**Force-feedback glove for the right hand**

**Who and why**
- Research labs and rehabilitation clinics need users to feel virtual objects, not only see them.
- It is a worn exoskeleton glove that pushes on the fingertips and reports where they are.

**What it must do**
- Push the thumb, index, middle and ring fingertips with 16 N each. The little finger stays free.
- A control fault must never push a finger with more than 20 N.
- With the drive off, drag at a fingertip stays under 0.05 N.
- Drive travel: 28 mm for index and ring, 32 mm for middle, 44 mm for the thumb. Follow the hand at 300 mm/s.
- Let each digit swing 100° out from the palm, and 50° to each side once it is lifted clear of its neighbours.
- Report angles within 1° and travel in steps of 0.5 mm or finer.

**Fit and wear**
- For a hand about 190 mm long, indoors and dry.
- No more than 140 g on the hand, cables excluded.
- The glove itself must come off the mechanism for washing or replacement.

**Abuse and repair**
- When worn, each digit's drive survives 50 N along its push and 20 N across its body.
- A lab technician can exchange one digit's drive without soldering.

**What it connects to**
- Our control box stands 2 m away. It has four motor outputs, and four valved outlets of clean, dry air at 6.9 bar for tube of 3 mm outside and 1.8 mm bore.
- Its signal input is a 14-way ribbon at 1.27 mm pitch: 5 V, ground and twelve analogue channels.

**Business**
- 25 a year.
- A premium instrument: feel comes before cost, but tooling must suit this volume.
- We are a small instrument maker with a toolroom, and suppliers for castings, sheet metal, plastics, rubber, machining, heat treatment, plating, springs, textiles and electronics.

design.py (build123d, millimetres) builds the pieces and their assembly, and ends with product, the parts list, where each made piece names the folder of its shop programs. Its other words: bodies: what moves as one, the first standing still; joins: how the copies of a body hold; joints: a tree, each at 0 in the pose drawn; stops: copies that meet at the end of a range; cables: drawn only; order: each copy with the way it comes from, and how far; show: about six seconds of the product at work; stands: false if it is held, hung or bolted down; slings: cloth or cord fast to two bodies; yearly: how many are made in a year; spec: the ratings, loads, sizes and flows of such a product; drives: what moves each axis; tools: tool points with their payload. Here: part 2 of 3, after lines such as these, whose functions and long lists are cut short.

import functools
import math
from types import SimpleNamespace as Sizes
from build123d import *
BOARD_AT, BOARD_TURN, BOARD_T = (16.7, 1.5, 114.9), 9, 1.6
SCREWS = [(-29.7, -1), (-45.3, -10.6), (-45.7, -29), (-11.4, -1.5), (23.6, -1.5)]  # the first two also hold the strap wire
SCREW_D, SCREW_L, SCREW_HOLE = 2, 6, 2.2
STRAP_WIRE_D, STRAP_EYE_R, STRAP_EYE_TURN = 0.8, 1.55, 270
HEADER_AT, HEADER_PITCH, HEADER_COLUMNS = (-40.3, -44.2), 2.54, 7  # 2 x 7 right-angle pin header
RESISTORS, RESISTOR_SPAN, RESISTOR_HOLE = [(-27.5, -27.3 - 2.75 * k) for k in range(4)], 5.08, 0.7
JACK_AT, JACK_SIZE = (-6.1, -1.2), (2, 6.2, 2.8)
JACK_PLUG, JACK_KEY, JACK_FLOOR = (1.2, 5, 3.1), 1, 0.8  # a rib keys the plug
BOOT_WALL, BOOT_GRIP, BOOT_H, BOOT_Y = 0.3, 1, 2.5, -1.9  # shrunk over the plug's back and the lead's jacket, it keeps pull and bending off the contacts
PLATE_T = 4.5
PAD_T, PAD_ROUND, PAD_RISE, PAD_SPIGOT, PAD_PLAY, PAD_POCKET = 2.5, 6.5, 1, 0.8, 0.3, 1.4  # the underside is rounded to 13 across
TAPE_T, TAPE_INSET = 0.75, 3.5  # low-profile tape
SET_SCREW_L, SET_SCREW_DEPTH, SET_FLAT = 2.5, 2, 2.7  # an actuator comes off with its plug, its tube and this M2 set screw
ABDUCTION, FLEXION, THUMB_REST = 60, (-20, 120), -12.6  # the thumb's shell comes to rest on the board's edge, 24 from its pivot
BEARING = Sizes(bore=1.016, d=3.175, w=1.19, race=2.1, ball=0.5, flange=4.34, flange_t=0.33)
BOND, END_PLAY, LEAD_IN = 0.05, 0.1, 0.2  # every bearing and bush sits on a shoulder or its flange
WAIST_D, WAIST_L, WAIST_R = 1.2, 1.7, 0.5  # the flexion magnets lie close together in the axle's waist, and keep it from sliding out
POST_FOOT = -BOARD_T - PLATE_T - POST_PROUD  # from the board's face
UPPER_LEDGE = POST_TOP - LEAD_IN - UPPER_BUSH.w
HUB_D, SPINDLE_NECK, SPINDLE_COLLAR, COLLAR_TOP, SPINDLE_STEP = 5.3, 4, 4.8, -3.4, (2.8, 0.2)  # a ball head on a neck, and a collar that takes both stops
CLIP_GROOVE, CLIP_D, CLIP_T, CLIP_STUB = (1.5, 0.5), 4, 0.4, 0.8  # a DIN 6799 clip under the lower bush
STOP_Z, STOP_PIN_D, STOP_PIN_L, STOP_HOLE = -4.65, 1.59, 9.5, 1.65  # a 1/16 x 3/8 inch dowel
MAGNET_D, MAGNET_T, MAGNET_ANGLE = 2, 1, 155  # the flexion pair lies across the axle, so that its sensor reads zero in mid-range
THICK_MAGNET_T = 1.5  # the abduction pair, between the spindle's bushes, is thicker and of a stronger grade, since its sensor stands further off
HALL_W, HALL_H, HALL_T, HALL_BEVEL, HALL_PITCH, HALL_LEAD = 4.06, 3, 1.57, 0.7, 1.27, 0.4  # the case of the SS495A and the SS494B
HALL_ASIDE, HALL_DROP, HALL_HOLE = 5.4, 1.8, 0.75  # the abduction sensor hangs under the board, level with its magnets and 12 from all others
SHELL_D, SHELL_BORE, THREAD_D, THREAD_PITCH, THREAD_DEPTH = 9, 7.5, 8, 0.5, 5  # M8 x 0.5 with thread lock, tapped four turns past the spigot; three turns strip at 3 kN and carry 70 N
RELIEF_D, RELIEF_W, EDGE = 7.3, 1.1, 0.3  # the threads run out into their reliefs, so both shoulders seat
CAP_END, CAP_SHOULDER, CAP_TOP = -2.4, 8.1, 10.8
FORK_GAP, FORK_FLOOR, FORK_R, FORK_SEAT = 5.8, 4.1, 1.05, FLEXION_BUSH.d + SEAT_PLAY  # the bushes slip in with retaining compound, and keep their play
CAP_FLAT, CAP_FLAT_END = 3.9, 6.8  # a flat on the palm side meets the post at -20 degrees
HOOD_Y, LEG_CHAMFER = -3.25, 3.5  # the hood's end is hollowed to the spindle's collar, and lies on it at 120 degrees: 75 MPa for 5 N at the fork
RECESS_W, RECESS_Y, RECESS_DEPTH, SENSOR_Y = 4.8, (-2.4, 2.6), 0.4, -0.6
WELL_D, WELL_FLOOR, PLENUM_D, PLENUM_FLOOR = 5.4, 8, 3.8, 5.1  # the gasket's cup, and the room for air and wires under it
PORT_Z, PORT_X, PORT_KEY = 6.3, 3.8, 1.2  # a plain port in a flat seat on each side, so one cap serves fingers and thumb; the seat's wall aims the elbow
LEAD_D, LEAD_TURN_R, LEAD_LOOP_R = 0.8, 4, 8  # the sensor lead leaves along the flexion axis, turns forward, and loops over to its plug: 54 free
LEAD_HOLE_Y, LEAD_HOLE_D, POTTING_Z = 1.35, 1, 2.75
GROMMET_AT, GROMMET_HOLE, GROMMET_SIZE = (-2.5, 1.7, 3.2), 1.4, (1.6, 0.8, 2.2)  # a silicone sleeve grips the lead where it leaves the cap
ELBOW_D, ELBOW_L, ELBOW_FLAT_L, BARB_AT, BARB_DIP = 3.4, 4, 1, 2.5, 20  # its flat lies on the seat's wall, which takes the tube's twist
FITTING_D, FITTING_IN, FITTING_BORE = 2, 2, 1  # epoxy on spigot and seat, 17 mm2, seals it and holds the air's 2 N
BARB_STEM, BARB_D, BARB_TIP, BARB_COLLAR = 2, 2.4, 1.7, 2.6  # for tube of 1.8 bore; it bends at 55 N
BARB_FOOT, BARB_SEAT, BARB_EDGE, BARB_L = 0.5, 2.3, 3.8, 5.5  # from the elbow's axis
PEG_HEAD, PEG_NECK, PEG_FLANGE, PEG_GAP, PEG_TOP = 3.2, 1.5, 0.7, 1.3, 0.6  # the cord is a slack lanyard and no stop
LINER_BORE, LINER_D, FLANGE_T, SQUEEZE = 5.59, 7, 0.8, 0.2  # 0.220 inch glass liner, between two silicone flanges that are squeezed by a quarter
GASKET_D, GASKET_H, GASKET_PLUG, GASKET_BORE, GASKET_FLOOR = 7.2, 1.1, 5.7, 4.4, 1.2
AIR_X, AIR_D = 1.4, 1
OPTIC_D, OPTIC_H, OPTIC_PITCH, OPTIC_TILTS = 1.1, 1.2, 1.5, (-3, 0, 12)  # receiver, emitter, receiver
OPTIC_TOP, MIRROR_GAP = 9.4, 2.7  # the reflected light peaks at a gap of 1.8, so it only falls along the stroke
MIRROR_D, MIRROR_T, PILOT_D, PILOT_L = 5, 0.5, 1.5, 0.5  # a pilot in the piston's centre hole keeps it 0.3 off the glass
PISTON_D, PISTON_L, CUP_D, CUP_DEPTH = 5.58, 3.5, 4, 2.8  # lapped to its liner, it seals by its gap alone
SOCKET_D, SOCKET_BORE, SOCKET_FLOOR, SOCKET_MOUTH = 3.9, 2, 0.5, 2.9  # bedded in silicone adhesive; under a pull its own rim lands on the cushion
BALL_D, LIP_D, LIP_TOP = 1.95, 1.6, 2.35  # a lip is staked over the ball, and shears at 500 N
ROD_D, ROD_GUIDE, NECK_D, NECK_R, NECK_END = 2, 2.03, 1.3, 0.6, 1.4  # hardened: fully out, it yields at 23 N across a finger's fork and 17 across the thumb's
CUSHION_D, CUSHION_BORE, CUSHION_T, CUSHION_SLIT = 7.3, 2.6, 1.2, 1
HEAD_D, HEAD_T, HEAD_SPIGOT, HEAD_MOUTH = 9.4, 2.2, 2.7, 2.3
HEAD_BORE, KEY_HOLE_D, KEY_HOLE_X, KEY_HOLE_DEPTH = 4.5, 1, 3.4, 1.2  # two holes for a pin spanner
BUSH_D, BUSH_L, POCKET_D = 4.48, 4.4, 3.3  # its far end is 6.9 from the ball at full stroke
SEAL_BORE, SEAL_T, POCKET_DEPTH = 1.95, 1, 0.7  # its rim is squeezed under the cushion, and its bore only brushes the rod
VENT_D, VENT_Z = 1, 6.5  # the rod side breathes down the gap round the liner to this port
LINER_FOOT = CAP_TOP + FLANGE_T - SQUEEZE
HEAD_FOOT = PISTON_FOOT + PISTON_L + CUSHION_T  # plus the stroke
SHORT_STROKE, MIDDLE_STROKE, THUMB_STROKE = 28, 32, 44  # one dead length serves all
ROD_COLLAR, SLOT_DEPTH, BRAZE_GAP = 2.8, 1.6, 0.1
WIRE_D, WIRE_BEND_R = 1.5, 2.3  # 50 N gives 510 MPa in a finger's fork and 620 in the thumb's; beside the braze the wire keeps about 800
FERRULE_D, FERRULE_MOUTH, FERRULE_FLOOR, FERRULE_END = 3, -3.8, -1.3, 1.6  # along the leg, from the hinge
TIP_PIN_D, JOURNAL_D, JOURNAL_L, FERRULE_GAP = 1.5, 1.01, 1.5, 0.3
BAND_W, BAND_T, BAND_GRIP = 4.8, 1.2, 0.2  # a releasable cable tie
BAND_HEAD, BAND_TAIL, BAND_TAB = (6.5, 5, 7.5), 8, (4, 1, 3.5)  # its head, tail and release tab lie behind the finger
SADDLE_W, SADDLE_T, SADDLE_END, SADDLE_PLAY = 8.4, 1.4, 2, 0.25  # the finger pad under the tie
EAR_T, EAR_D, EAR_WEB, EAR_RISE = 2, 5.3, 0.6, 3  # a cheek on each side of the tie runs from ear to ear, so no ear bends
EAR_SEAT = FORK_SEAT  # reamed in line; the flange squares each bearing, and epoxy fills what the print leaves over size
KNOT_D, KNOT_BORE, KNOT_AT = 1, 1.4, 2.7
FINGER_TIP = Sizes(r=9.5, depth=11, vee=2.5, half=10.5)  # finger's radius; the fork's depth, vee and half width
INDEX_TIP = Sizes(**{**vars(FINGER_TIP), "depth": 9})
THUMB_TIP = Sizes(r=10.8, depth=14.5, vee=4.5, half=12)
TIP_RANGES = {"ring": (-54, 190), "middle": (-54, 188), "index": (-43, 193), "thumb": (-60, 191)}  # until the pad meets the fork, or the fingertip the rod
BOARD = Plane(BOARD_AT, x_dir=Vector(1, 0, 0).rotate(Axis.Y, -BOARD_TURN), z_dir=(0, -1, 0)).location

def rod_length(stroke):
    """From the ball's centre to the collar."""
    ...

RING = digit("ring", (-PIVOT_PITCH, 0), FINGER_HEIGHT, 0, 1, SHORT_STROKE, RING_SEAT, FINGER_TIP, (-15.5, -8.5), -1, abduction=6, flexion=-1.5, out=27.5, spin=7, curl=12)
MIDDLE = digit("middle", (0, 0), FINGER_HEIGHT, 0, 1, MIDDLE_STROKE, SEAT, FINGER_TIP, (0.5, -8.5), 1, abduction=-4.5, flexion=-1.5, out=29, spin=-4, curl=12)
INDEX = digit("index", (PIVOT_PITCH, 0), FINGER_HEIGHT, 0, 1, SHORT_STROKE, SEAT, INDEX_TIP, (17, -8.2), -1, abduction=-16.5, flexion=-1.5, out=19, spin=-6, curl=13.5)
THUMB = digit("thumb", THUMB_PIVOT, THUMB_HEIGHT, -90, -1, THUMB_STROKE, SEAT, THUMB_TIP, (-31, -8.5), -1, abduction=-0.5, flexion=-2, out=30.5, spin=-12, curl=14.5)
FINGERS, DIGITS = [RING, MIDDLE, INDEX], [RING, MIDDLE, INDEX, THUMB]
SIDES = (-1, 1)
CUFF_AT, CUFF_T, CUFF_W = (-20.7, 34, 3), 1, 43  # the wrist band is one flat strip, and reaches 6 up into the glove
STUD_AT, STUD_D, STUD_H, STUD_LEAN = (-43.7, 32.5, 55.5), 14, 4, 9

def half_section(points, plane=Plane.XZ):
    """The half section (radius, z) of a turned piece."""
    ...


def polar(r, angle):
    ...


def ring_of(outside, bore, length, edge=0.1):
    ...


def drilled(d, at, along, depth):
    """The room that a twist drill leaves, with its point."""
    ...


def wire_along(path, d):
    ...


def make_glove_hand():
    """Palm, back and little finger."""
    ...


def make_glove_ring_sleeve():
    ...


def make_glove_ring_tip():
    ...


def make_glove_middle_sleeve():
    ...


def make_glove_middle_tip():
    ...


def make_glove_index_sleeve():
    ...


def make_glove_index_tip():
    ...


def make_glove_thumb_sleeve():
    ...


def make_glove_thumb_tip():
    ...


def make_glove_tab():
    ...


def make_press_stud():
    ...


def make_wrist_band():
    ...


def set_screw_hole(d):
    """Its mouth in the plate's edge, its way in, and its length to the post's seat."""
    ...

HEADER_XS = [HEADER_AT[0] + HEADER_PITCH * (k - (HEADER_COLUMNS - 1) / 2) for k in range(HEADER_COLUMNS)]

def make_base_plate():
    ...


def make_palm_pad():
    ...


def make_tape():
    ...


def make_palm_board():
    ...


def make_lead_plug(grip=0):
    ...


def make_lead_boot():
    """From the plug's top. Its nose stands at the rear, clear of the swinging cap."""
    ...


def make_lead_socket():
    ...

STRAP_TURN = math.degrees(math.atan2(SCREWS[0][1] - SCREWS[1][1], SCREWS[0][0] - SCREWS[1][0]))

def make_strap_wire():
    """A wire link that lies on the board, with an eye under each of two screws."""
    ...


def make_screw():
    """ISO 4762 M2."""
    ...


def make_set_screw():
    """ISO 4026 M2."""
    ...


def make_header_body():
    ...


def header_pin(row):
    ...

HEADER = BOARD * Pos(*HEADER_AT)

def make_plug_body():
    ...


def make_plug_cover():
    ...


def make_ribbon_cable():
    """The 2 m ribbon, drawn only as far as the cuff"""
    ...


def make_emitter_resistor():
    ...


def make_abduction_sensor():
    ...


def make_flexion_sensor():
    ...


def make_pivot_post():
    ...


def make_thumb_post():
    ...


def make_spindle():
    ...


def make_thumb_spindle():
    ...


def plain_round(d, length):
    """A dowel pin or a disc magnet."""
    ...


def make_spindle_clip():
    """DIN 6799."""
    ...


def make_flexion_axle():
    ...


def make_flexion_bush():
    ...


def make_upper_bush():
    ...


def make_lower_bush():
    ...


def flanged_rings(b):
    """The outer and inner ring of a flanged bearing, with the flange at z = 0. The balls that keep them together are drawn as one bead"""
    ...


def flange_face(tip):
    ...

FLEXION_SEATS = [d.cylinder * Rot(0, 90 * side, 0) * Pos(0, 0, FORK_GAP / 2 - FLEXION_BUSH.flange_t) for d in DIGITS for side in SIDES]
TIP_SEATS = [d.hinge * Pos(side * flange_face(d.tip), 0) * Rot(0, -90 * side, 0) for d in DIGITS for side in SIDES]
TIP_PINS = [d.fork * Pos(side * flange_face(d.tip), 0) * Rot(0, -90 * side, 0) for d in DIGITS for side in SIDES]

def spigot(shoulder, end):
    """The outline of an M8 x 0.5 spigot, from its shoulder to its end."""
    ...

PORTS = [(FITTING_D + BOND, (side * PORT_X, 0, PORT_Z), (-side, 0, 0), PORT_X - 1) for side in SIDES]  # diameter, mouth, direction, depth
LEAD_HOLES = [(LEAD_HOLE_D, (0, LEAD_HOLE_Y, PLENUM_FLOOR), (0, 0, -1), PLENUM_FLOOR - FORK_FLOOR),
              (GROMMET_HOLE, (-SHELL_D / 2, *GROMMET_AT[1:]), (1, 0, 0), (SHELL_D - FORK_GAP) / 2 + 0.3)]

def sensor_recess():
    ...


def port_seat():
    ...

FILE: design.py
def make_bottom_cap():
    r = SHELL_D / 2
    with BuildPart() as cap:
        revolve(half_section([(0, CAP_END), (r, CAP_END), (r, CAP_SHOULDER), *spigot(CAP_SHOULDER, CAP_TOP), (WELL_D / 2 + LEAD_IN, CAP_TOP), (WELL_D / 2, CAP_TOP - LEAD_IN),
                              (WELL_D / 2, WELL_FLOOR), (PLENUM_D / 2, WELL_FLOOR), (PLENUM_D / 2, PLENUM_FLOOR), (0, PLENUM_FLOOR)]), Axis.Z)
        with BuildSketch(Plane.XY.offset(FORK_FLOOR)):  # the gap between the legs
            with Locations((0, HOOD_Y + r)):
                RectangleRounded(FORK_GAP, 2 * r, FORK_R)
        extrude(amount=CAP_END - FORK_FLOOR, mode=Mode.SUBTRACT)
        extrude(sensor_recess(), -RECESS_DEPTH, mode=Mode.SUBTRACT)
        with BuildSketch(Plane.YZ):
            with Locations((r, CAP_END)):
                RegularPolygon(LEG_CHAMFER, 4)
            with Locations((CAP_FLAT, CAP_FLAT_END)):
                Rectangle(r, r, align=(Align.MIN, Align.MAX))
            Circle(FORK_SEAT / 2)
        extrude(amount=r, both=True, mode=Mode.SUBTRACT)
        with Locations(Rot(90 - FLEXION[1], 0, 0)):  # the hollow that lies on the spindle's collar
            Cylinder(SPINDLE_COLLAR / 2, SHELL_D, align=(Align.CENTER, Align.CENTER, Align.MAX), mode=Mode.SUBTRACT)
        for side in SIDES:
            extrude(Plane.YZ.offset(side * PORT_X) * port_seat(), side * r, mode=Mode.SUBTRACT)
        for hole in (*PORTS, *LEAD_HOLES):
            add(drilled(*hole), mode=Mode.SUBTRACT)
    return cap.part


FLEXION_SENSOR = Pos(0, SENSOR_Y, FORK_FLOOR + RECESS_DEPTH) * Rot(180, 0, 0)


def make_lead_potting():
    """Epoxy covers the splices and fills the lead hole, so that no air gets out along the wires."""
    with BuildPart() as epoxy:
        extrude(sensor_recess(), POTTING_Z - FORK_FLOOR - RECESS_DEPTH)
        split(bisect_by=Plane.ZX.offset(SENSOR_Y + HALL_H / 2), keep=Keep.TOP)
        split(bisect_by=Plane.XY.rotated((-FLEXION[0], 0, 0)).offset(SPINDLE_NECK / 2 + LEAD_IN), keep=Keep.TOP)  # clear of the spindle's neck, and its collar
        with Locations(Rot(90 - FLEXION[0], 0, 0) * Pos(0, 0, COLLAR_TOP + LEAD_IN)):
            Cylinder(SPINDLE_COLLAR / 2 + LEAD_IN, SHELL_D, align=(Align.CENTER, Align.CENTER, Align.MAX), mode=Mode.SUBTRACT)
        add(drilled(*LEAD_HOLES[0]))
        add(FLEXION_SENSOR * make_flexion_sensor(), mode=Mode.SUBTRACT)
    return epoxy.part


FITTING = [(FITTING_D - 2 * LEAD_IN, -FITTING_IN), (FITTING_D, LEAD_IN - FITTING_IN), (FITTING_D, 0)]  # diameter, along
ELBOW_HOLES = [(FITTING_BORE, (-FITTING_IN, 0, 0), (1, 0, 0), FITTING_IN + BARB_AT), (BARB_STEM + BOND, (BARB_AT, 0, ELBOW_D / 2), (0, 0, -1), ELBOW_D / 2 - 0.1)]


def make_air_elbow():
    """Its spigot points to -x, its barb's hole to +z, and its flat to -z."""
    with BuildPart() as elbow:
        revolve(half_section([(-FITTING_IN, 0), (ELBOW_L, 0), (ELBOW_L, ELBOW_D / 2), (0, ELBOW_D / 2), *[(x, d / 2) for d, x in FITTING[::-1]]], Plane.XY), Axis.X)
        with Locations((0, 0, -PORT_KEY)):
            Box(ELBOW_FLAT_L, ELBOW_D, ELBOW_D, align=(Align.MIN, Align.CENTER, Align.MAX), mode=Mode.SUBTRACT)
        for hole in ELBOW_HOLES:
            add(drilled(*hole), mode=Mode.SUBTRACT)
    return elbow.part


def make_air_barb():
    outline = [(BARB_STEM, BARB_FOOT), (BARB_STEM, ELBOW_D / 2), (BARB_COLLAR, ELBOW_D / 2), (BARB_COLLAR, BARB_SEAT), (BARB_STEM, BARB_SEAT), (BARB_STEM, BARB_EDGE),
               (BARB_D, BARB_EDGE), (BARB_TIP, BARB_L), (FITTING_BORE, BARB_L), (FITTING_BORE, BARB_FOOT)]
    with BuildPart() as barb:
        revolve(half_section([(d / 2, z) for d, z in outline]), Axis.Z)
    return barb.part


PEG_L = PEG_FLANGE + PEG_GAP + PEG_TOP


def make_cord_peg():
    """Plugs the spare port, and takes the cord's knot."""
    steps = [(2 * PORT_KEY, 0, PEG_FLANGE), (PEG_NECK, PEG_FLANGE, PEG_L - PEG_TOP), (PEG_HEAD, PEG_L - PEG_TOP, PEG_L)]
    with BuildPart() as peg:
        revolve(half_section([(0, -FITTING_IN), *[(d / 2, z) for d, z in FITTING], *[(d / 2, z) for d, *ends in steps for z in ends], (0, PEG_L)]), Axis.Z)
        chamfer(peg.edges().filter_by(GeomType.CIRCLE).sort_by(Axis.Z)[-1], LEAD_IN)
    return peg.part


def make_cord_knot():
    with BuildPart() as knot:
        Torus((KNOT_BORE + KNOT_D) / 2, KNOT_D / 2)
    return knot.part


OPTICS = [Pos(0, k * OPTIC_PITCH, OPTIC_TOP - OPTIC_H / 2 - CAP_TOP) * Rot(tilt, 0, 0) for k, tilt in zip((-1, 0, 1), OPTIC_TILTS)]
GASKET_FOOT = WELL_FLOOR - CAP_TOP


def make_bottom_gasket():
    """A cup that hangs in the cap's well. Its flange seals the liner, and its floor holds the optics between two air holes."""
    r, bore, floor = GASKET_PLUG / 2, GASKET_BORE / 2, GASKET_FOOT + GASKET_FLOOR
    with BuildPart() as gasket:
        revolve(half_section([(0, GASKET_FOOT), (WELL_D / 2, GASKET_FOOT), (WELL_D / 2, 0), (GASKET_D / 2, 0), (GASKET_D / 2, FLANGE_T), (r, FLANGE_T), (r, GASKET_H - LEAD_IN),
                              (r - LEAD_IN, GASKET_H), (bore, GASKET_H), (bore, floor), (0, floor)]), Axis.Z)
        with Locations(*OPTICS):
            Cylinder(OPTIC_D / 2, 1.6 * OPTIC_H, mode=Mode.SUBTRACT)
        with Locations(*[(side * AIR_X, 0, floor) for side in SIDES]):
            Hole(AIR_D / 2, GASKET_FLOOR)
    return gasket.part


def make_optic():
    """An infrared emitter or phototransistor, drawn as its lens alone"""
    with BuildPart() as optic:
        Cylinder(OPTIC_D / 2 + 0.06, OPTIC_H)
        fillet(optic.edges().filter_by(GeomType.CIRCLE).sort_by(Axis.Z)[-1], OPTIC_D / 2 - 0.1)
    return optic.part


def liner(stroke):
    return ring_of(LINER_D, LINER_BORE, HEAD_FOOT + stroke - FLANGE_T + SQUEEZE - LINER_FOOT)


def shell_length(stroke):
    return HEAD_FOOT + stroke + HEAD_SPIGOT - CAP_SHOULDER


def shell(stroke):
    length = shell_length(stroke)
    with BuildPart() as tube:
        revolve(half_section([(THREAD_D / 2, 0), (SHELL_D / 2, 0), (SHELL_D / 2, length), (THREAD_D / 2, length), (THREAD_D / 2, length - THREAD_DEPTH),
                              (SHELL_BORE / 2, length - THREAD_DEPTH), (SHELL_BORE / 2, THREAD_DEPTH), (THREAD_D / 2, THREAD_DEPTH)]), Axis.Z)
        with BuildSketch(Plane.ZX):
            with Locations((VENT_Z, 0)):
                Circle(VENT_D / 2)
        extrude(amount=SHELL_D, mode=Mode.SUBTRACT)
    return tube.part


def make_short_shell():
    return shell(SHORT_STROKE)


def make_middle_shell():
    return shell(MIDDLE_STROKE)


def make_thumb_shell():
    return shell(THUMB_STROKE)


KEY_HOLES = [(KEY_HOLE_D, (side * KEY_HOLE_X, 0, HEAD_SPIGOT + HEAD_T), (0, 0, -1), KEY_HOLE_DEPTH) for side in SIDES]


def make_cylinder_head():
    r, top = HEAD_D / 2, HEAD_SPIGOT + HEAD_T
    with BuildPart() as head:
        revolve(half_section([(HEAD_MOUTH / 2, top), (r - EDGE, top), (r, top - EDGE), (r, HEAD_SPIGOT), *spigot(HEAD_SPIGOT, 0), (HEAD_BORE / 2 + LEAD_IN, 0), (HEAD_BORE / 2, LEAD_IN),
                              (HEAD_BORE / 2, BUSH_L), (HEAD_MOUTH / 2, BUSH_L)]), Axis.Z)
        for hole in KEY_HOLES:
            add(drilled(*hole), mode=Mode.SUBTRACT)
    return head.part


def make_guide_bush():
    """Takes the rod's side load and its whole moment off the glass, and holds the seal. It slips into the head, since a press would close its bore, and the cushion shuts both in."""
    with BuildPart() as bush:
        revolve(half_section([(ROD_GUIDE / 2, POCKET_DEPTH), (POCKET_D / 2, POCKET_DEPTH), (POCKET_D / 2, 0), (BUSH_D / 2, 0), (BUSH_D / 2, BUSH_L - EDGE),
                              (BUSH_D / 2 - EDGE, BUSH_L), (ROD_GUIDE / 2, BUSH_L)]), Axis.Z)
    return bush.part


def make_rod_seal():
    """Soft foam keeps lint out of the glass, and hardly drags the rod."""
    with BuildPart() as seal:
        with BuildSketch():
            Circle(POCKET_D / 2)
            Circle(SEAL_BORE / 2, mode=Mode.SUBTRACT)
        extrude(amount=SEAL_T)
    return seal.part


def make_top_cushion():
    """Centres the liner by its bore, presses it down and stops the piston; the slit lets the rod side breathe."""
    plug, r = CUSHION_T - FLANGE_T, LINER_BORE / 2
    with BuildPart() as cushion:
        revolve(half_section([(CUSHION_BORE / 2, 0), (r - LEAD_IN, 0), (r, LEAD_IN), (r, plug), (CUSHION_D / 2, plug), (CUSHION_D / 2, CUSHION_T), (CUSHION_BORE / 2, CUSHION_T)]), Axis.Z)
        Box(CUSHION_D, CUSHION_SLIT, CUSHION_T, align=(Align.MIN, Align.CENTER, Align.MIN), mode=Mode.SUBTRACT)
    return cushion.part


def make_piston():
    with BuildPart() as piston:
        Cylinder(PISTON_D / 2, PISTON_L, align=(Align.CENTER, Align.CENTER, Align.MIN))
        with Locations((0, 0, PISTON_L)):
            CounterBoreHole((PILOT_D + BOND) / 2, CUP_D / 2, CUP_DEPTH)
    return piston.part


def make_mirror():
    with BuildPart() as disc:
        revolve(half_section([(0, 0), (MIRROR_D / 2, 0), (MIRROR_D / 2, MIRROR_T), (PILOT_D / 2, MIRROR_T), (PILOT_D / 2, MIRROR_T + PILOT_L), (0, MIRROR_T + PILOT_L)]), Axis.Z)
    return disc.part


def ball_socket(ledge, staked):
    """A ring punch drives the ledge in its mouth down, and the metal closes over the ball."""
    r, centre = SOCKET_BORE / 2, SOCKET_FLOOR + SOCKET_BORE / 2
    lip = (LIP_D / 2, centre + math.sqrt(r**2 - (LIP_D / 2) ** 2))
    with BuildPart() as socket:
        with BuildSketch(Plane.XZ):
            with BuildLine():
                Polyline((r, centre), (r, SOCKET_FLOOR), (0, SOCKET_FLOOR), (0, 0), (SOCKET_D / 2 - EDGE, 0), (SOCKET_D / 2, EDGE), (SOCKET_D / 2, CUP_DEPTH),
                         (SOCKET_MOUTH / 2, CUP_DEPTH), (SOCKET_MOUTH / 2, ledge))
                if staked:
                    Polyline((SOCKET_MOUTH / 2, ledge), (lip[0], ledge), lip)
                    RadiusArc(lip, (r, centre), r)
                else:
                    Polyline((SOCKET_MOUTH / 2, ledge), (r, ledge), (r, centre))
            make_face()
        revolve(axis=Axis.Z)
    return socket.part


def make_ball_socket():
    return ball_socket(LIP_TOP, staked=True)


# The ball runs into the neck, and the neck into the rod, by hollows of one radius.
NECK_START = math.sqrt((BALL_D / 2 + NECK_R) ** 2 - (NECK_D / 2 + NECK_R) ** 2)
BALL_EDGE = tuple(v * BALL_D / 2 / (BALL_D / 2 + NECK_R) for v in (NECK_D / 2 + NECK_R, NECK_START))
ROD_SHOULDER = NECK_END + math.sqrt(NECK_R**2 - (NECK_D / 2 + NECK_R - ROD_D / 2) ** 2)


def rod(d):
    r, ball, collar = ROD_D / 2, BALL_D / 2, rod_length(d.stroke)
    top = collar + d.seat + SLOT_DEPTH
    with BuildPart() as bar:
        with BuildSketch(Plane.XZ):
            with BuildLine():
                ThreePointArc((0, -ball), (ball, 0), BALL_EDGE)
                RadiusArc(BALL_EDGE, (NECK_D / 2, NECK_START), NECK_R)
                Line((NECK_D / 2, NECK_START), (NECK_D / 2, NECK_END))
                RadiusArc((NECK_D / 2, NECK_END), (r, ROD_SHOULDER), NECK_R)
                Polyline((r, ROD_SHOULDER), (r, collar), (ROD_COLLAR / 2, collar), (ROD_COLLAR / 2, top - LEAD_IN), (ROD_COLLAR / 2 - LEAD_IN, top), (0, top), (0, -ball))
            make_face()
        revolve(axis=Axis.Z)
        with Locations((0, 0, top)):
            Box(2 * ROD_COLLAR, WIRE_D + BRAZE_GAP, SLOT_DEPTH, align=(Align.CENTER, Align.CENTER, Align.MAX), mode=Mode.SUBTRACT)
    return bar.part


def make_ring_rod():
    return rod(RING)


def make_middle_rod():
    return rod(MIDDLE)


def make_short_rod():
    return rod(INDEX)


def make_thumb_rod():
    return rod(THUMB)


# ================================================================ fingertips
FERRULE_HOLE = (TIP_PIN_D + BOND, (FERRULE_D / 2, 0, 0), (-1, 0, 0), FERRULE_D + 0.5)


def make_fork_ferrule():
    r, bore = FERRULE_D / 2, (WIRE_D + BRAZE_GAP) / 2
    with BuildPart() as ferrule:
        revolve(half_section([(0, FERRULE_FLOOR), (bore, FERRULE_FLOOR), (bore, FERRULE_MOUTH + 0.1), (bore + 0.1, FERRULE_MOUTH), (r - LEAD_IN, FERRULE_MOUTH), (r, FERRULE_MOUTH + LEAD_IN),
                              (r, FERRULE_END - LEAD_IN), (r - LEAD_IN, FERRULE_END), (0, FERRULE_END)]), Axis.Z)
        add(drilled(*FERRULE_HOLE), mode=Mode.SUBTRACT)
    return ferrule.part


TIP_PIN_L = FERRULE_D + FERRULE_GAP - END_PLAY / 2


def make_tip_pin():
    """Its shoulder is at z = 0, and its journal points to +z."""
    r, journal = TIP_PIN_D / 2, JOURNAL_D / 2
    with BuildPart() as pin:
        revolve(half_section([(0, -TIP_PIN_L), (r, -TIP_PIN_L), (r, 0), (journal, 0), (journal, JOURNAL_L - LEAD_IN), (journal - LEAD_IN, JOURNAL_L), (0, JOURNAL_L)]), Axis.Z)
    return pin.part


def fork_corners(tip):
    """The wire's corners (x, z) about the fingertip hinge; its legs bottom in their ferrules."""
    half = [(tip.half, tip.vee - tip.depth), (tip.half, FERRULE_FLOOR)]
    return [*[(-x, z) for x, z in half[::-1]], (0, -tip.depth), *half]


def fork(tip):
    with BuildLine(Plane.XZ) as path:
        FilletPolyline(*fork_corners(tip), radius=WIRE_BEND_R)
    return wire_along(path.wire(), WIRE_D)


def make_finger_fork():
    return fork(FINGER_TIP)


def make_index_fork():
    return fork(INDEX_TIP)


def make_thumb_fork():
    return fork(THUMB_TIP)


def band_ring(tip, play=0):
    """The tie, drawn round the finger's back and over the pad."""
    inner = tip.r - BAND_GRIP + SADDLE_T / 2
    with BuildSketch() as ring:
        with Locations((0, -SADDLE_T / 2)):
            Circle(inner + BAND_T + play)
            Circle(inner, mode=Mode.SUBTRACT)
    return ring.sketch


def band(tip):
    """Its fine teeth are left out"""
    back = tip.r - BAND_GRIP + BAND_T / 2
    with BuildPart() as tie:
        extrude(band_ring(tip), BAND_W / 2, both=True)
        with Locations((0, back, 0)):
            Box(*BAND_HEAD, align=(Align.CENTER, Align.MIN, Align.CENTER))
        with Locations((-BAND_T, back + BAND_HEAD[1], 0)):
            Box(BAND_T, BAND_TAIL, BAND_W, align=(Align.CENTER, Align.MIN, Align.CENTER))
        with Locations((BAND_HEAD[0] / 2 - 1, back + BAND_HEAD[1], 0)):
            Box(*BAND_TAB, align=(Align.MIN, Align.MAX, Align.CENTER))
    return tie.part


def make_finger_band():
    return band(FINGER_TIP)


def make_thumb_band():
    return band(THUMB_TIP)


def ear_face(tip):
    return flange_face(tip) - BEARING.flange_t

def finger_pad(tip):
    """A crescent under the finger, and on it an open box that carries the two bearings. The tie passes through the box, under them."""
    inner, hinge, face, channel = tip.r - BAND_GRIP, -tip.r - EAR_RISE, ear_face(tip), BAND_W / 2 + SADDLE_PLAY
    with BuildPart() as pad:
        with BuildSketch():
            with Locations((0, hinge + EAR_WEB)):
                Rectangle(2 * face, tip.r, align=(Align.CENTER, Align.MIN))
        extrude(amount=SADDLE_W / 2, both=True)
        with Locations(Pos(0, hinge) * Rot(0, 90, 0)):
            Cylinder(EAR_D / 2, 2 * face)
        Box(2 * (face - EAR_T), 4 * tip.r, 2 * channel, mode=Mode.SUBTRACT)
        with Locations((0, hinge + EAR_WEB, 0)):
            Box(2 * (face - EAR_T), EAR_D, SADDLE_W, align=(Align.CENTER, Align.MAX, Align.CENTER), mode=Mode.SUBTRACT)
        with BuildSketch():
            with Locations((0, -SADDLE_T / 2)):
                Circle(inner + SADDLE_T / 2)
            with Locations((0, -SADDLE_END)):
                Rectangle(4 * inner, 2 * inner, align=(Align.CENTER, Align.MIN), mode=Mode.SUBTRACT)
        extrude(amount=SADDLE_W / 2, both=True)
        Cylinder(inner, SADDLE_W, mode=Mode.SUBTRACT)
        extrude(band_ring(tip, SADDLE_PLAY), channel, both=True, mode=Mode.SUBTRACT)
        with Locations(Pos(0, hinge) * Rot(0, 90, 0)):
            Cylinder(EAR_SEAT / 2, 2 * face, mode=Mode.SUBTRACT)
    return pad.part


def make_finger_pad():
    return finger_pad(FINGER_TIP)


def make_thumb_pad():
    return finger_pad(THUMB_TIP)


# ================================================================ assembly
if __name__ == "__main__":
    tape, screw, plate_top = make_tape(), make_screw(), BOARD * Pos(0, 0, -BOARD_T)
    pad_top = plate_top * Pos(0, 0, -PLATE_T)
    long_pin, short_pin, abduction_sensor, flexion_sensor = header_pin(0), header_pin(1), make_abduction_sensor(), make_flexion_sensor()
    post, finger_spindle, clip, lead_socket, lead_plug = make_pivot_post(), make_spindle(), make_spindle_clip(), make_lead_socket(), make_lead_plug()
    stop_pin, axle, magnet = plain_round(STOP_PIN_D, STOP_PIN_L), make_flexion_axle(), plain_round(MAGNET_D, MAGNET_T)
    (outer_ring, inner_ring), thick_magnet, boot, tip_pin = flanged_rings(BEARING), plain_round(MAGNET_D, THICK_MAGNET_T), make_lead_boot(), make_tip_pin()
    flexion_bush, upper_bush, lower_bush = make_flexion_bush(), make_upper_bush(), make_lower_bush()
    set_screw, barb, potting, knot = make_set_screw(), make_air_barb(), make_lead_potting(), make_cord_knot()
    cap, elbow, peg, gasket, optic = make_bottom_cap(), make_air_elbow(), make_cord_peg(), make_bottom_gasket(), make_optic()
    head, bush, seal, cushion, piston, piston_mirror = make_cylinder_head(), make_guide_bush(), make_rod_seal(), make_top_cushion(), make_piston(), make_mirror()
    socket, ferrule, short_liner, short_shell = make_ball_socket(), make_fork_ferrule(), liner(SHORT_STROKE), make_short_shell()
    finger_fork, finger_band, tip_pad, resistor, grommet = make_finger_fork(), make_finger_band(), make_finger_pad(), make_emitter_resistor(), ring_of(*GROMMET_SIZE)
    assembly = Compound(children=[
        Location() * make_glove_hand(),  # Glove hand-1
        Location() * make_glove_ring_sleeve(),  # Glove ring sleeve-1
        Location() * make_glove_ring_tip(),  # Glove ring tip-1
        Location() * make_glove_middle_sleeve(),  # Glove middle sleeve-1
        Location() * make_glove_middle_tip(),  # Glove middle tip-1
        Location() * make_glove_index_sleeve(),  # Glove index sleeve-1
        Location() * make_glove_index_tip(),  # Glove index tip-1
        Location() * make_glove_thumb_sleeve(),  # Glove thumb sleeve-1
        Location() * make_glove_thumb_tip(),  # Glove thumb tip-1
        Location() * make_glove_tab(),  # Glove tab-1
        Pos(STUD_AT) * Rot(0, -90 - STUD_LEAN, 0) * make_press_stud(),  # Press stud-1
        Pos(CUFF_AT) * make_wrist_band(),  # Wrist band-1
        pad_top * Pos(0, 0, -PAD_T - TAPE_T) * tape,  # Loop patch-1
        pad_top * Pos(0, 0, -PAD_T) * tape,  # Hook patch-1
        pad_top * make_palm_pad(),  # Palm pad-1
        plate_top * make_base_plate(),  # Base plate-1
        plate_top * make_palm_board(),  # Palm board-1
        BOARD * Pos(*SCREWS[1], STRAP_WIRE_D / 2) * Rot(0, 0, STRAP_TURN) * make_strap_wire(),  # Strap wire-1
        *[BOARD * Pos(*at, STRAP_WIRE_D * (k < 2)) * screw for k, at in enumerate(SCREWS)],  # Board screw
        HEADER * make_header_body(),  # Header-1
        *[BOARD * Pos(x, HEADER_AT[1]) * long_pin for x in HEADER_XS],  # Upper header pin
        *[BOARD * Pos(x, HEADER_AT[1]) * short_pin for x in HEADER_XS],  # Lower header pin
        HEADER * make_plug_body(),  # Ribbon plug-1
        HEADER * make_plug_cover(),  # Plug cover-1
        Location() * make_ribbon_cable(),  # Ribbon cable-1
        *[BOARD * Pos(*at) * resistor for at in RESISTORS],  # Emitter resistor
        *[d.hall * Pos(0, -1.5 * HALL_LEAD, -HALL_DROP) * Rot(-90, 0, 0) * abduction_sensor for d in DIGITS],  # Abduction sensor
        *[d.jack * lead_socket for d in DIGITS],  # Lead socket
        *[d.jack * Pos(0, 0, JACK_FLOOR) * lead_plug for d in DIGITS],  # Lead plug
        *[d.jack * Pos(0, 0, JACK_FLOOR + JACK_PLUG[2]) * boot for d in DIGITS],  # Lead boot
        *[d.set_screw * set_screw for d in DIGITS],  # Post screw
        *[d.post * post for d in FINGERS],  # Pivot post
        THUMB.post * make_thumb_post(),  # Thumb post-1
        *[d.gimbal * finger_spindle for d in FINGERS],  # Spindle
        THUMB.gimbal * make_thumb_spindle(),  # Thumb spindle-1
        *[d.gimbal * Pos(-STOP_PIN_L / 2, 0, STOP_Z) * Rot(0, 90, 0) * stop_pin for d in DIGITS],  # Stop pin
        *[d.gimbal * Pos(0, 0, POST_FOOT - d.height - CLIP_GROOVE[1]) * clip for d in DIGITS],  # Spindle clip
        *[d.gimbal * Pos(0, 0, -d.height - BOARD_T - HALL_DROP) * Rot(0, 90 * side, 0) * thick_magnet for d in DIGITS for side in SIDES],  # Abduction magnet
        *[d.magnets * Pos(0, 0, z) * magnet for d in DIGITS for z in (-WAIST_D / 2 - MAGNET_T, WAIST_D / 2)],  # Flexion magnet
        *[d.gimbal * Rot(0, 90, 0) * axle for d in DIGITS],  # Flexion axle
        *[place * flexion_bush for place in FLEXION_SEATS],  # Flexion bush
        *[place * outer_ring for place in TIP_SEATS],  # Tip bearing outer ring
        *[place * inner_ring for place in TIP_SEATS],  # Tip bearing inner ring
        *[place * Pos(0, 0, -END_PLAY / 2) * tip_pin for place in TIP_PINS],  # Tip pin
        *[d.post * Pos(0, 0, UPPER_LEDGE) * upper_bush for d in DIGITS],  # Upper bush
        *[d.foot * Pos(0, 0, POST_FOOT) * lower_bush for d in DIGITS],  # Lower bush
        *[d.cylinder * cap for d in DIGITS],  # Bottom cap
        *[d.cylinder * FLEXION_SENSOR * flexion_sensor for d in DIGITS],  # Flexion sensor
        *[d.cylinder * Pos(GROMMET_AT) * Rot(0, -90, 0) * grommet for d in DIGITS],  # Lead grommet
        *[d.cylinder * potting for d in DIGITS],  # Lead potting
        *[d.elbow * elbow for d in DIGITS],  # Air elbow
        *[d.elbow * Pos(BARB_AT, 0) * barb for d in DIGITS],  # Air barb
        *[d.peg * peg for d in DIGITS],  # Cord peg
        *[place * knot for d in DIGITS for place in (d.peg * Pos(0, 0, PEG_FLANGE + PEG_GAP / 2), d.knot)],  # Cord knot
        *[d.cylinder * Pos(0, 0, CAP_TOP) * gasket for d in DIGITS],  # Bottom gasket
        *[d.cylinder * Pos(0, 0, CAP_TOP) * OPTICS[1] * optic for d in DIGITS],  # Infrared emitter
        *[d.cylinder * Pos(0, 0, CAP_TOP) * place * optic for d in DIGITS for place in OPTICS[::2]],  # Infrared receiver
        *[d.cylinder * Pos(0, 0, CAP_SHOULDER) * short_shell for d in (RING, INDEX)],  # Short shell
        MIDDLE.cylinder * Pos(0, 0, CAP_SHOULDER) * make_middle_shell(),  # Middle shell-1
        THUMB.cylinder * Pos(0, 0, CAP_SHOULDER) * make_thumb_shell(),  # Thumb shell-1
        *[d.cylinder * Pos(0, 0, LINER_FOOT) * short_liner for d in (RING, INDEX)],  # Short liner
        MIDDLE.cylinder * Pos(0, 0, LINER_FOOT) * liner(MIDDLE_STROKE),  # Middle liner-1
        THUMB.cylinder * Pos(0, 0, LINER_FOOT) * liner(THUMB_STROKE),  # Thumb liner-1
        *[d.top * head for d in DIGITS],  # Cylinder head
        *[d.top * bush for d in DIGITS],  # Guide bush
        *[d.top * Pos(0, 0, POCKET_DEPTH - SEAL_T) * seal for d in DIGITS],  # Rod seal
        *[d.top * Pos(0, 0, -CUSHION_T) * cushion for d in DIGITS],  # Top cushion
        *[d.piston * piston for d in DIGITS],  # Piston
        *[d.piston * Pos(0, 0, -MIRROR_T) * piston_mirror for d in DIGITS],  # Mirror
        *[d.piston * Pos(0, 0, PISTON_L - CUP_DEPTH) * socket for d in DIGITS],  # Ball socket
        RING.rod * make_ring_rod(),  # Ring rod-1
        INDEX.rod * make_short_rod(),  # Short rod-1
        MIDDLE.rod * make_middle_rod(),  # Middle rod-1
        THUMB.rod * make_thumb_rod(),  # Thumb rod-1
        *[d.fork * Pos(side * d.tip.half, 0) * ferrule for d in DIGITS for side in SIDES],  # Fork ferrule
        *[d.fork * finger_fork for d in (RING, MIDDLE)],  # Finger fork
        INDEX.fork * make_index_fork(),  # Index fork-1
        THUMB.fork * make_thumb_fork(),  # Thumb fork-1
        *[d.band * tip_pad for d in FINGERS],  # Finger pad
        THUMB.band * make_thumb_pad(),  # Thumb pad-1
        *[d.band * finger_band for d in FINGERS],  # Finger band
        THUMB.band * make_thumb_band(),  # Thumb band-1
    ])


# ================================================================ product
def spot(frame, x=0, y=0, z=0):
    return [round(v, 3) for v in (frame * Pos(x, y, z)).position]


def way(frame, x=0, y=0, z=0):
    return [round(v, 5) for v in ((frame * Pos(x, y, z)).position - frame.position).normalized()]


def copies(name, count, first=1):
    return [f"{name}-{k}" for k in range(first, first + count)]


for n, d in enumerate(DIGITS, 1):  # the names of each digit's copies
    size, count = {"ring": ("Short", 1), "index": ("Short", 2)}.get(d.name, (d.name.title(), 1))
    kind, number = ("Thumb", 1) if d is THUMB else ("Finger", n)
    d.n = Sizes(
        **{key: f"{name}-{n}" for key, name in dict(
            screw="Post screw", barb="Air barb", potting="Lead potting", stop="Stop pin", clip="Spindle clip", axle="Flexion axle", cap="Bottom cap", sensor="Flexion sensor",
            elbow="Air elbow", peg="Cord peg", grommet="Lead grommet", gasket="Bottom gasket", head="Cylinder head", bush="Guide bush", seal="Rod seal", cushion="Top cushion",
            piston="Piston", mirror="Mirror", socket="Ball socket", jack="Lead socket", plug="Lead plug", boot="Lead boot", upper_bush="Upper bush", lower_bush="Lower bush").items()},
        **{key: f"{size} {key}-{count}" for key in ("shell", "liner")},
        **{key: f"{kind} {key}-{number}" for key in ("band", "pad")},
        rod="Short rod-1" if d is INDEX else f"{d.name.title()} rod-1", fork="Index fork-1" if d is INDEX else f"{kind} fork-{number}",
        **{key: copies(name, 2, 2 * n - 1) for key, name in dict(
            abduction_magnets="Abduction magnet", flexion_magnets="Flexion magnet", flexion_bushes="Flexion bush", knots="Cord knot", ferrules="Fork ferrule", pins="Tip pin").items()},
        **{ring: copies(f"Tip bearing {ring} ring", 2, 2 * n - 1) for ring in ("outer", "inner")},
        optics=[f"Infrared emitter-{n}", *copies("Infrared receiver", 2, 2 * n - 1)],
        post="Thumb post-1" if d is THUMB else f"Pivot post-{n}", spindle="Thumb spindle-1" if d is THUMB else f"Spindle-{n}",
        stall=f"Glove {d.name} sleeve-1", tip=f"Glove {d.name} tip-1")


def bodies_of(d):
    n = d.n
    return {
        f"{d.name} gimbal": [n.spindle, n.stop, n.clip, *n.abduction_magnets, *n.flexion_magnets, n.axle],
        f"{d.name} cylinder": [n.cap, n.sensor, n.grommet, n.potting, n.elbow, n.barb, n.peg, n.knots[0], n.gasket, *n.optics, n.shell, n.liner, n.head, n.bush, n.seal, n.cushion, *n.flexion_bushes],
        f"{d.name} piston": [n.piston, n.mirror, n.socket],
        f"{d.name} rod": [n.rod, n.fork, *n.ferrules, *n.pins, n.knots[1], *n.inner],
        f"{d.name} tip": [n.pad, n.band, n.tip, *n.outer],
    }


def joins_of(d):
    n = d.n
    bonded = [*[(piece, n.spindle) for piece in (n.stop, n.axle, *n.abduction_magnets)], *[(magnet, n.axle) for magnet in n.flexion_magnets],
              *[(piece, n.cap) for piece in (n.sensor, n.potting, n.elbow, n.peg, *n.flexion_bushes)],
              (n.upper_bush, n.post), (n.lower_bush, n.post), (n.mirror, n.piston), (n.socket, n.piston), *[(ring, n.pad) for ring in n.outer], *zip(n.pins, n.ferrules), (n.boot, n.plug)]
    pressed = [*[(optic, n.gasket) for optic in n.optics], (n.grommet, n.cap), (n.plug, n.jack)]
    brazed = [(n.barb, n.elbow), *[(n.fork, piece) for piece in (n.rod, *n.ferrules)]]  # silver braze, by torch
    return [*[[a, b, how] for how, pairs in (("glue", bonded), ("press", pressed), ("solder", brazed)) for a, b in pairs],
            [n.knots[0], n.peg, "tie"], [n.knots[1], n.fork, "tie"], [n.stall, n.tip, "sew"], [n.band, n.tip, "tie"], [n.band, n.pad, "tie"]]


def flexion_stops(d):
    return [(THUMB_REST, d.n.shell, "Palm board-1") if d is THUMB else (FLEXION[0], d.n.cap, d.n.post), (FLEXION[1], d.n.cap, d.n.spindle)]


def joints_of(d):
    # "hand": the wearer's finger closes the chain and sets the four passive joints; the rod's ball only spins, since the bush guides it
    # "after": lying flat, a digit is hemmed in by its neighbours and the glove, so it lifts first. The fingertip hinge has no stop but the finger itself.
    centre, name = spot(d.gimbal), d.name
    return [
        {"name": f"{name} abduction", "type": "hinge", "on": "palm", "moves": f"{name} gimbal", "at": centre, "axis": way(d.gimbal, z=1),
         "range": [-ABDUCTION - d.abduction, ABDUCTION - d.abduction], "after": {f"{name} flexion": 60}, "holds_by": "hand"},
        {"name": f"{name} flexion", "type": "hinge", "on": f"{name} gimbal", "moves": f"{name} cylinder", "at": centre, "axis": way(d.gimbal, x=1),
         "range": [end - d.flexion for end, *_ in flexion_stops(d)], "holds_by": "hand"},
        {"name": f"{name} slide", "type": "slide", "on": f"{name} cylinder", "moves": f"{name} piston", "at": spot(d.piston), "axis": way(d.cylinder, z=1),
         "range": [-d.out, d.stroke - d.out], "after": {f"{name} flexion": 10}},
        {"name": f"{name} spin", "type": "hinge", "on": f"{name} piston", "moves": f"{name} rod", "at": spot(d.rod), "axis": way(d.cylinder, z=1), "after": {f"{name} flexion": 30}, "holds_by": "hand"},
        {"name": f"{name} fingertip", "type": "hinge", "on": f"{name} rod", "moves": f"{name} tip", "at": spot(d.fork), "axis": way(d.fork, x=1),
         "range": [end - d.curl for end in TIP_RANGES[name]], "holds_by": "hand"},
    ]


def stops_of(d):
    n = d.n
    return [*[{"joint": f"{d.name} abduction", "at": side * ABDUCTION - d.abduction, "between": [n.stop, n.post]} for side in SIDES],
            *[{"joint": f"{d.name} flexion", "at": end - d.flexion, "between": pair} for end, *pair in flexion_stops(d)],
            {"joint": f"{d.name} slide", "at": -d.out, "between": [n.rod, n.head]},
            {"joint": f"{d.name} slide", "at": d.stroke - d.out, "between": [n.piston, n.cushion]}]


def put(names, come_from=None, travel=12, **more):
    names = [names] if isinstance(names, str) else names
    return {"put": names, **({"from": come_from, "travel": travel} if come_from else {}), **more}


def group(name, *steps):
    return {"group": name, "steps": list(steps)}


def order_of(d):
    """One actuator, built on the bench from its gimbal, cap, head and rod."""
    n, name, bearing = d.n, d.name, lambda k: [d.n.outer[k], d.n.inner[k]]
    up, down, ahead, back = way(d.gimbal, z=1), way(d.gimbal, z=-1), way(d.cylinder, z=1), way(d.cylinder, z=-1)
    return [
        group(f"{name} spindle", put(n.spindle), put(n.stop, way(d.gimbal, x=1)),
              *[put(magnet, way(d.gimbal, x=side)) for magnet, side in zip(n.abduction_magnets, SIDES)]),
        group(f"{name} gimbal", put(n.post), put(n.upper_bush, up), put(n.lower_bush, down), put(f"@{name} spindle", up, 20), put(n.clip, way(d.gimbal, x=-1))),
        group(f"{name} elbow", put(n.elbow), put(n.barb, way(d.elbow, z=1))),
        group(f"{name} seal", put(n.gasket), *[put(optic, back) for optic in n.optics]),
        group(f"{name} head", put(n.head), put(n.bush, back), put(n.seal, back), put(n.cushion, back)),
        group(f"{name} fork", put(n.rod), put(n.fork, ahead, 20), put(n.ferrules, ahead)),
        group(f"{name} pad", put(n.pad), *[put(bearing(k), way(d.fork, x=side)) for k, side in enumerate(SIDES)]),
        group(f"{name} piston", put(n.piston), put(n.mirror, back)),
        # The head goes on over the ball, after the brazing. Mirror and socket are bonded to the piston in the open, and cure before it meets its liner.
        group(f"{name} rod", put(f"@{name} fork"), put(f"@{name} pad", ahead), *[put(pin, way(d.fork, x=side)) for pin, side in zip(n.pins, SIDES)],
              put(f"@{name} head", back, 30), put(n.socket, back), put(f"@{name} piston", back), put(n.liner, back, 50)),
        group(f"{name} actuator", put(n.cap), put(n.sensor, back), put(n.grommet, way(d.cylinder, x=-1)), put(f"@{name} seal", ahead), put(n.potting, in_place="poured"),
              put(f"@{name} elbow", way(d.cylinder, x=d.side)), put(n.peg, way(d.cylinder, x=-d.side)),
              *[put(bush, path=[[1.5 * v for v in way(d.gimbal, x=-side)], [8 * v for v in back]]) for bush, side in zip(n.flexion_bushes, SIDES)],
              put(n.shell, ahead), put(f"@{name} rod", ahead, 65), put(f"@{name} gimbal", down), put(n.flexion_magnets[0], way(d.magnets, z=1)),
              # With the cylinder swung upright, a steel needle holds the first magnet back in its hole while the axle passes; then both magnets are bonded on the waist.
              put(n.axle, way(d.gimbal, x=1), aside={n.flexion_magnets[0]: [WAIST_R * v for v in way(d.magnets, z=-1)]}), put(n.flexion_magnets[1], way(d.magnets, z=1))),
    ]


OUT, IN = [0, -1, 0], [0, 1, 0]
HEADER_PINS = [*copies("Upper header pin", HEADER_COLUMNS), *copies("Lower header pin", HEADER_COLUMNS)]
TOP_PARTS, UNDER_PARTS = [*copies("Lead socket", len(DIGITS)), *copies("Emitter resistor", len(DIGITS))], copies("Abduction sensor", len(DIGITS))
GLOVE = ["Glove hand", "Glove tab", *[f"Glove {d.name} {part}" for d in DIGITS for part in ("sleeve", "tip")]]
ORDER = [
    put([f"{name}-1" for name in (*GLOVE, "Press stud")]),
    put("Wrist band-1", [0, 0, -1]),
    put(["Loop patch-1", "Hook patch-1"], OUT, 20),
    group("board", put("Palm board-1"), put(["Header-1", *HEADER_PINS], OUT), put(TOP_PARTS, OUT), put(UNDER_PARTS, IN)),
    *[step for d in DIGITS for step in order_of(d)],
    group("exoskeleton", put("Base plate-1"), put("Palm pad-1", IN), put("@board", OUT), put("Strap wire-1", OUT), put(copies("Board screw", len(SCREWS)), OUT),
          *[step for d in DIGITS for step in (put(f"@{d.name} actuator", OUT, 20), put(d.n.screw, way(d.set_screw, z=1)), put(d.n.plug, OUT), put(d.n.boot, OUT))],
          put(["Ribbon plug-1", "Plug cover-1", "Ribbon cable-1"], way(BOARD, y=-1))),
    put("@exoskeleton", OUT, 30),
    *[put(piece, in_place="tied") for d in DIGITS for piece in (d.n.band, *d.n.knots)],
]


def cable(d, finish, points):
    """points: (body, place); it runs smoothly through them."""
    places = [Vector(p) for _, p in points]
    steps = [Vector(), *[(b - a) / (b - a).length ** 2 for a, b in zip(places, places[1:])], Vector()]
    ways = [before + after for before, after in zip(steps, steps[1:])]
    return {"d": d, "finish": finish, "through": [[body, list(p), [round(v, 3) for v in w.normalized()]] for (body, p), w in zip(points, ways)]}


TUBE_D, CORE_D, CORD_YELLOW = 3, 0.25, "#e0bd62 plastic"
TUBE_PATHS = {  # 2 m long and loose; they are drawn only as far as the cuff, and as if they stayed with the palm
    "ring": [(-18, 4, 135.5), (-36, 6, 130), (-55, 6.5, 111.5), (-68, 6, 83), (-70.5, 6, 40.5), (-67, 6, 2)],
    "middle": [(2.5, 3.5, 143), (-13.5, 3.5, 144.5), (-31, 4, 138.5), (-50, 3, 121.5), (-67.5, 2.5, 91.5), (-75.5, 2.5, 55), (-75, 2.5, 19), (-72, 2.5, 2)],
    "index": [(25, 3, 148), (8.5, 2.5, 154), (-15.5, 2.5, 151.5), (-36.5, 0.5, 139.5), (-53, -0.5, 121), (-68.5, -1, 92), (-77.5, -1, 58.5), (-76.5, -1, 25), (-73, -1, 2)],
    "thumb": [(9, -1, 82), (20, 2, 70), (31.5, 4, 47.5), (33.5, 6, 18), (30.5, 6, 2)],
}
CORD_PATHS = {  # tied at the fork and the peg, and loose between; the first place is drawn with the rod, the others with the cylinder
    "ring": [(-28, -6, 187), (-33.5, -4.5, 178), (-27.5, -3, 166), (-23, -2.5, 148), (-18, -3, 134.5), (-12, -6, 124)],
    "middle": [(13.5, -5.5, 193), (18, -3.5, 182.5), (23, -2, 174), (17.5, 2.5, 164.5), (11.5, 2, 159.5), (12.5, 0.3, 153), (13, -0.3, 142), (11.3, -2, 129)],
    "index": [(32, -4.5, 181.5), (25, -2.5, 183), (24.5, -1, 174.5), (28.5, -1, 160), (26.5, -2, 148), (28, -5, 134)],
    "thumb": [(61.5, -4, 106), (52, 0.5, 98), (41, -1, 80), (25, -9, 72), (9.5, -4, 73), (-2.5, -9, 78), (-12, -8, 80)],
}


def lead_loop(d):
    """(body, place) from the grommet to the plug: a quarter turn forward, then three quarters of a loop that stands on edge beside the cylinder."""
    x, y, z = GROMMET_AT
    x -= GROMMET_SIZE[2]
    turn = [(f"{d.name} cylinder", spot(d.cylinder, x - u, y, z + LEAD_TURN_R - v)) for v, u in (polar(LEAD_TURN_R, angle) for angle in (0, 30, 60, 90))]
    edge, ahead, low, rear = x - LEAD_TURN_R, z + LEAD_TURN_R, -y, JACK_AT[1] + BOOT_Y
    rise = [(f"{d.name} gimbal", spot(d.gimbal, edge, ahead + u, low + LEAD_LOOP_R + v)) for u, v in (polar(LEAD_LOOP_R, angle) for angle in (-30, 30))]
    fall = [("palm", spot(d.post, edge + (JACK_AT[0] - edge) * share, rear + LEAD_LOOP_R + u, low + LEAD_LOOP_R + v))
            for share, (u, v) in ((0.15, polar(LEAD_LOOP_R, 90)), (0.35, polar(LEAD_LOOP_R, 135)), (0.65, polar(LEAD_LOOP_R, 180)))]
    return [*turn, *rise, *fall, *[("palm", spot(d.jack, 0, BOOT_Y, JACK_FLOOR + JACK_PLUG[2] + above)) for above in (BOOT_H + 1.5, BOOT_H - 0.5, -0.5)]]


def cables_of(d):
    cylinder, rod_body, s = f"{d.name} cylinder", f"{d.name} rod", d.side
    tube = [(cylinder, spot(d.elbow, BARB_AT, 0, z)) for z in (BARB_SEAT, BARB_L + 0.5)] + [(cylinder, spot(d.cylinder, 2 * s, 6.2, 20))] + [("palm", p) for p in TUBE_PATHS[d.name]]
    first, *rest = CORD_PATHS[d.name]
    knot = (KNOT_BORE + KNOT_D) / 2
    cord = [(rod_body, spot(d.knot, y=-knot)), (rod_body, first), *[(cylinder, p) for p in rest], (cylinder, spot(d.peg, s * knot, 0, PEG_FLANGE + PEG_GAP / 2))]
    x, y, z = GROMMET_AT
    lead = [*[(cylinder, spot(d.cylinder, at, y, z)) for at in (-1, x)], *lead_loop(d)]
    splice, sensor = (-1, y + 0.3, z), FORK_FLOOR + RECESS_DEPTH - 1.5 * HALL_LEAD
    cores = [[splice, (k * HALL_PITCH, SENSOR_Y + HALL_H / 2 + 0.7, sensor)] for k in (-1, 0, 1)]  # to the flexion sensor
    for k in (-1, 0, 1):  # a pair to each optic
        hole = LEAD_HOLE_Y + 0.25 * k
        cores += [[splice, (u, hole, FORK_FLOOR), (u, hole, PLENUM_FLOOR + 0.3), (u, k * OPTIC_PITCH, WELL_FLOOR - 0.5), (u, k * OPTIC_PITCH, WELL_FLOOR + 0.3)] for u in (-0.15, 0.15)]
    return [cable(TUBE_D, "#d5d6da plastic", tube), cable(KNOT_D, CORD_YELLOW, cord), cable(LEAD_D, "#4a4a4e plastic", lead),
            *[cable(CORE_D, "#b5651d plastic", [(cylinder, spot(d.cylinder, *p)) for p in core]) for core in cores]]


def made(name, material, finish, **more):
    return {name: {"folder": name.lower().replace(" ", "_"), "material": material, "finish": finish, **more}}


def bought(name, what, finish, **more):
    return {name: {"bought": what, "finish": finish, **more}}


def thread(male, z0, z1):
    return {"male": male, "d": THREAD_D, "pitch": THREAD_PITCH, "from": [0, 0, z0], "to": [0, 0, z1]}


ALUMINIUM, LEATHER_BLACK, BLACK = "aluminium 6061-T6", "#232225 plastic", "#161618 anodised"
FR09 = "flanged miniature ball bearing FR09, stainless, 1.016 x 3.175 x 1.191"
GLOVE_UNIT = "thin leather glove, right hand, with wrist tab and press stud"
PISTON_SET = "air cylinder set: graphite piston matched to a borosilicate glass liner, 5.59 mm bore"
HEADER_UNIT, RIBBON_UNIT, TAPE_UNIT = "right-angle pin header 2 x 7, 2.54 mm", "14-way ribbon cable with IDC plug, 1 A a way", "low-profile mushroom hook-and-loop tape, 30 N/cm2 in shear, self-adhesive hook"
STROKES = {"Short": SHORT_STROKE, "Middle": MIDDLE_STROKE, "Thumb": THUMB_STROKE}
PIECES = [
    *[bought(name, GLOVE_UNIT, LEATHER_BLACK, material="leather") for name in GLOVE],
    bought("Press stud", GLOVE_UNIT, "black plastic", material="PA6"),
    made("Wrist band", "fabric", "#111216 rubber"),
    bought("Loop patch", TAPE_UNIT, "black plastic", material="fabric"),
    bought("Hook patch", TAPE_UNIT, "black plastic", material="fabric"),
    made("Palm pad", "PA12", "black plastic"),
    made("Base plate", ALUMINIUM, BLACK, threads=[
        {"male": False, "d": SCREW_D, "pitch": 0.4, "from": list(mouth), "to": list(mouth + along * length)}
        for mouth, along, length in [*[(Vector(at), Vector(0, 0, -1), PLATE_T) for at in SCREWS], *map(set_screw_hole, DIGITS)]]),
    made("Palm board", "FR4", "#1256c4 plastic"),
    made("Strap wire", "stainless steel 304", "stainless steel"),
    bought("Board screw", f"ISO4762 M{SCREW_D}x{SCREW_L}", "stainless steel"),
    bought("Post screw", f"ISO4026 M{SCREW_D}x{SET_SCREW_L}", "stainless steel"),  # A4, so that the magnets don't feel it; all screws take thread lock
    bought("Header", HEADER_UNIT, "black plastic", material="PBT-GF30"),
    bought("Upper header pin", HEADER_UNIT, "chrome", material="brass C260"),
    bought("Lower header pin", HEADER_UNIT, "chrome", material="brass C260"),
    bought("Ribbon plug", RIBBON_UNIT, "#3c3e48 plastic", material="PBT-GF30"),
    bought("Plug cover", RIBBON_UNIT, "#eeeeea plastic", material="PBT-GF30"),
    bought("Ribbon cable", RIBBON_UNIT, "#b4b8c0 plastic", material="PVC", flexible=True),
    bought("Emitter resistor", "axial resistor DIN 0204, 220 ohm 0.25 W", "#c99a78 plastic", grams=0.03),
    bought("Abduction sensor", "linear Hall-effect angle sensor SS494B, 5 V 7 mA, 5 mV/G", "#2c2a2a plastic", grams=0.1),
    bought("Flexion sensor", "linear Hall-effect angle sensor SS495A, 5 V 7 mA, 3.1 mV/G", "#2c2a2a plastic", grams=0.1),
    bought("Lead socket", "wire-to-board socket JST SUR BM05B, 5 ways, 0.8 mm, top entry", "#2c2a2a plastic", material="PA6"),
    bought("Lead plug", "keyed plug JST SUR 05SUR, 5 ways, 0.5 A a way", "#6b6763 plastic", material="PA6"),
    bought("Lead boot", "adhesive-lined heat-shrink sleeve, 4 to 1 mm", "dark grey rubber", material="TPE"),
    *[made(name, "aluminium 7075-T6", BLACK) for name in ("Pivot post", "Thumb post")],
    *[made(name, "stainless steel 303", "stainless steel") for name in ("Spindle", "Thumb spindle")],  # it doesn't take the magnets' field
    bought("Stop pin", f"hardened dowel pin, {STOP_PIN_D} x {STOP_PIN_L}", "stainless steel", material="stainless steel 420"),
    bought("Spindle clip", f"DIN6799 {CLIP_GROOVE[0]}", "stainless steel"),
    made("Flexion axle", "stainless steel 420", "stainless steel"),
    *[made(f"{kind} bush", "phosphor bronze", "bronze") for kind in ("Flexion", "Upper", "Lower")],
    bought("Abduction magnet", f"disc magnet {MAGNET_D} x {THICK_MAGNET_T}, NdFeB N52", "nickel", grams=0.035),
    bought("Flexion magnet", f"MAGNET {MAGNET_D}x{MAGNET_T}", "nickel"),
    *[bought(f"Tip bearing {ring} ring", FR09, "stainless steel", material="stainless steel 420") for ring in ("outer", "inner")],
    made("Bottom cap", ALUMINIUM, BLACK, threads=[thread(True, CAP_TOP, CAP_SHOULDER + RELIEF_W)]),
    *[made(name, "stainless steel 303", "stainless steel") for name in ("Air elbow", "Air barb", "Cord peg", "Tip pin")],
    bought("Lead potting", "epoxy potting compound", "black plastic", material="resin"),
    bought("Lead grommet", f"silicone sleeve {GROMMET_SIZE[1]} x {GROMMET_SIZE[0]}", "dark grey rubber", material="silicone"),
    bought("Cord knot", f"twisted cord, {KNOT_D} mm", CORD_YELLOW, material="fabric"),
    made("Bottom gasket", "silicone", "dark grey rubber"),
    bought("Infrared emitter", "infrared LED 940 nm, 1.2 V 20 mA", "clear", grams=0.01),
    bought("Infrared receiver", "infrared phototransistor, the piston's linear position sensor, 5 V", "black plastic", grams=0.01),

    *[made(f"{size} shell", ALUMINIUM, BLACK, threads=[thread(False, 0, THREAD_DEPTH), thread(False, shell_length(s), shell_length(s) - THREAD_DEPTH)]) for size, s in STROKES.items()],
    *[bought(f"{size} liner", PISTON_SET, "clear", material="glass") for size in STROKES],
    bought("Piston", PISTON_SET, "dark grey paint", material="graphite", grams=0.1),
    made("Cylinder head", ALUMINIUM, "#1d50c8 anodised", threads=[thread(True, 0, HEAD_SPIGOT - RELIEF_W)]),
    made("Guide bush", "phosphor bronze", "bronze"),  # its bore is burnished with dry graphite, since no oil may reach the piston
    made("Rod seal", "foam", "dark grey rubber"),
    made("Top cushion", "silicone", "red rubber"),
    made("Mirror", ALUMINIUM, "polished aluminium"),
    made("Ball socket", "brass C260", "brass", set=True),
    *[made(f"{size} rod", "stainless steel 420", "stainless steel") for size in ("Ring", *STROKES)],
    made("Fork ferrule", "stainless steel 303", "black paint"),
    *[made(f"{kind} fork", "stainless spring steel 301", "stainless steel") for kind in ("Finger", "Index", "Thumb")],
    *[made(f"{kind} pad", "PA12", "#08080a plastic") for kind in ("Finger", "Thumb")],
    *[bought(f"{kind} band", f"releasable cable tie, {BAND_W} mm, 220 N", "#08080a plastic", material="PA6", flexible=True) for kind in ("Finger", "Thumb")],
]


def pose(seconds, **digits):
    """Each digit's abduction, flexion, slide, spin and fingertip hinge."""
    axes = ("abduction", "flexion", "slide", "spin", "fingertip")
    return {"move": {f"{name} {axis}": value for name, values in digits.items() for axis, value in zip(axes, values)}, "seconds": seconds}


OPEN = (0, 0, 0, 0, 0)
product = {
    "name": "Haptic feedback glove",
    "yearly": 25,
    "pieces": {name: words for piece in PIECES for name, words in piece.items()},
    "bodies": {"palm": ["Base plate-1"], **{name: members for d in DIGITS for name, members in bodies_of(d).items()}},
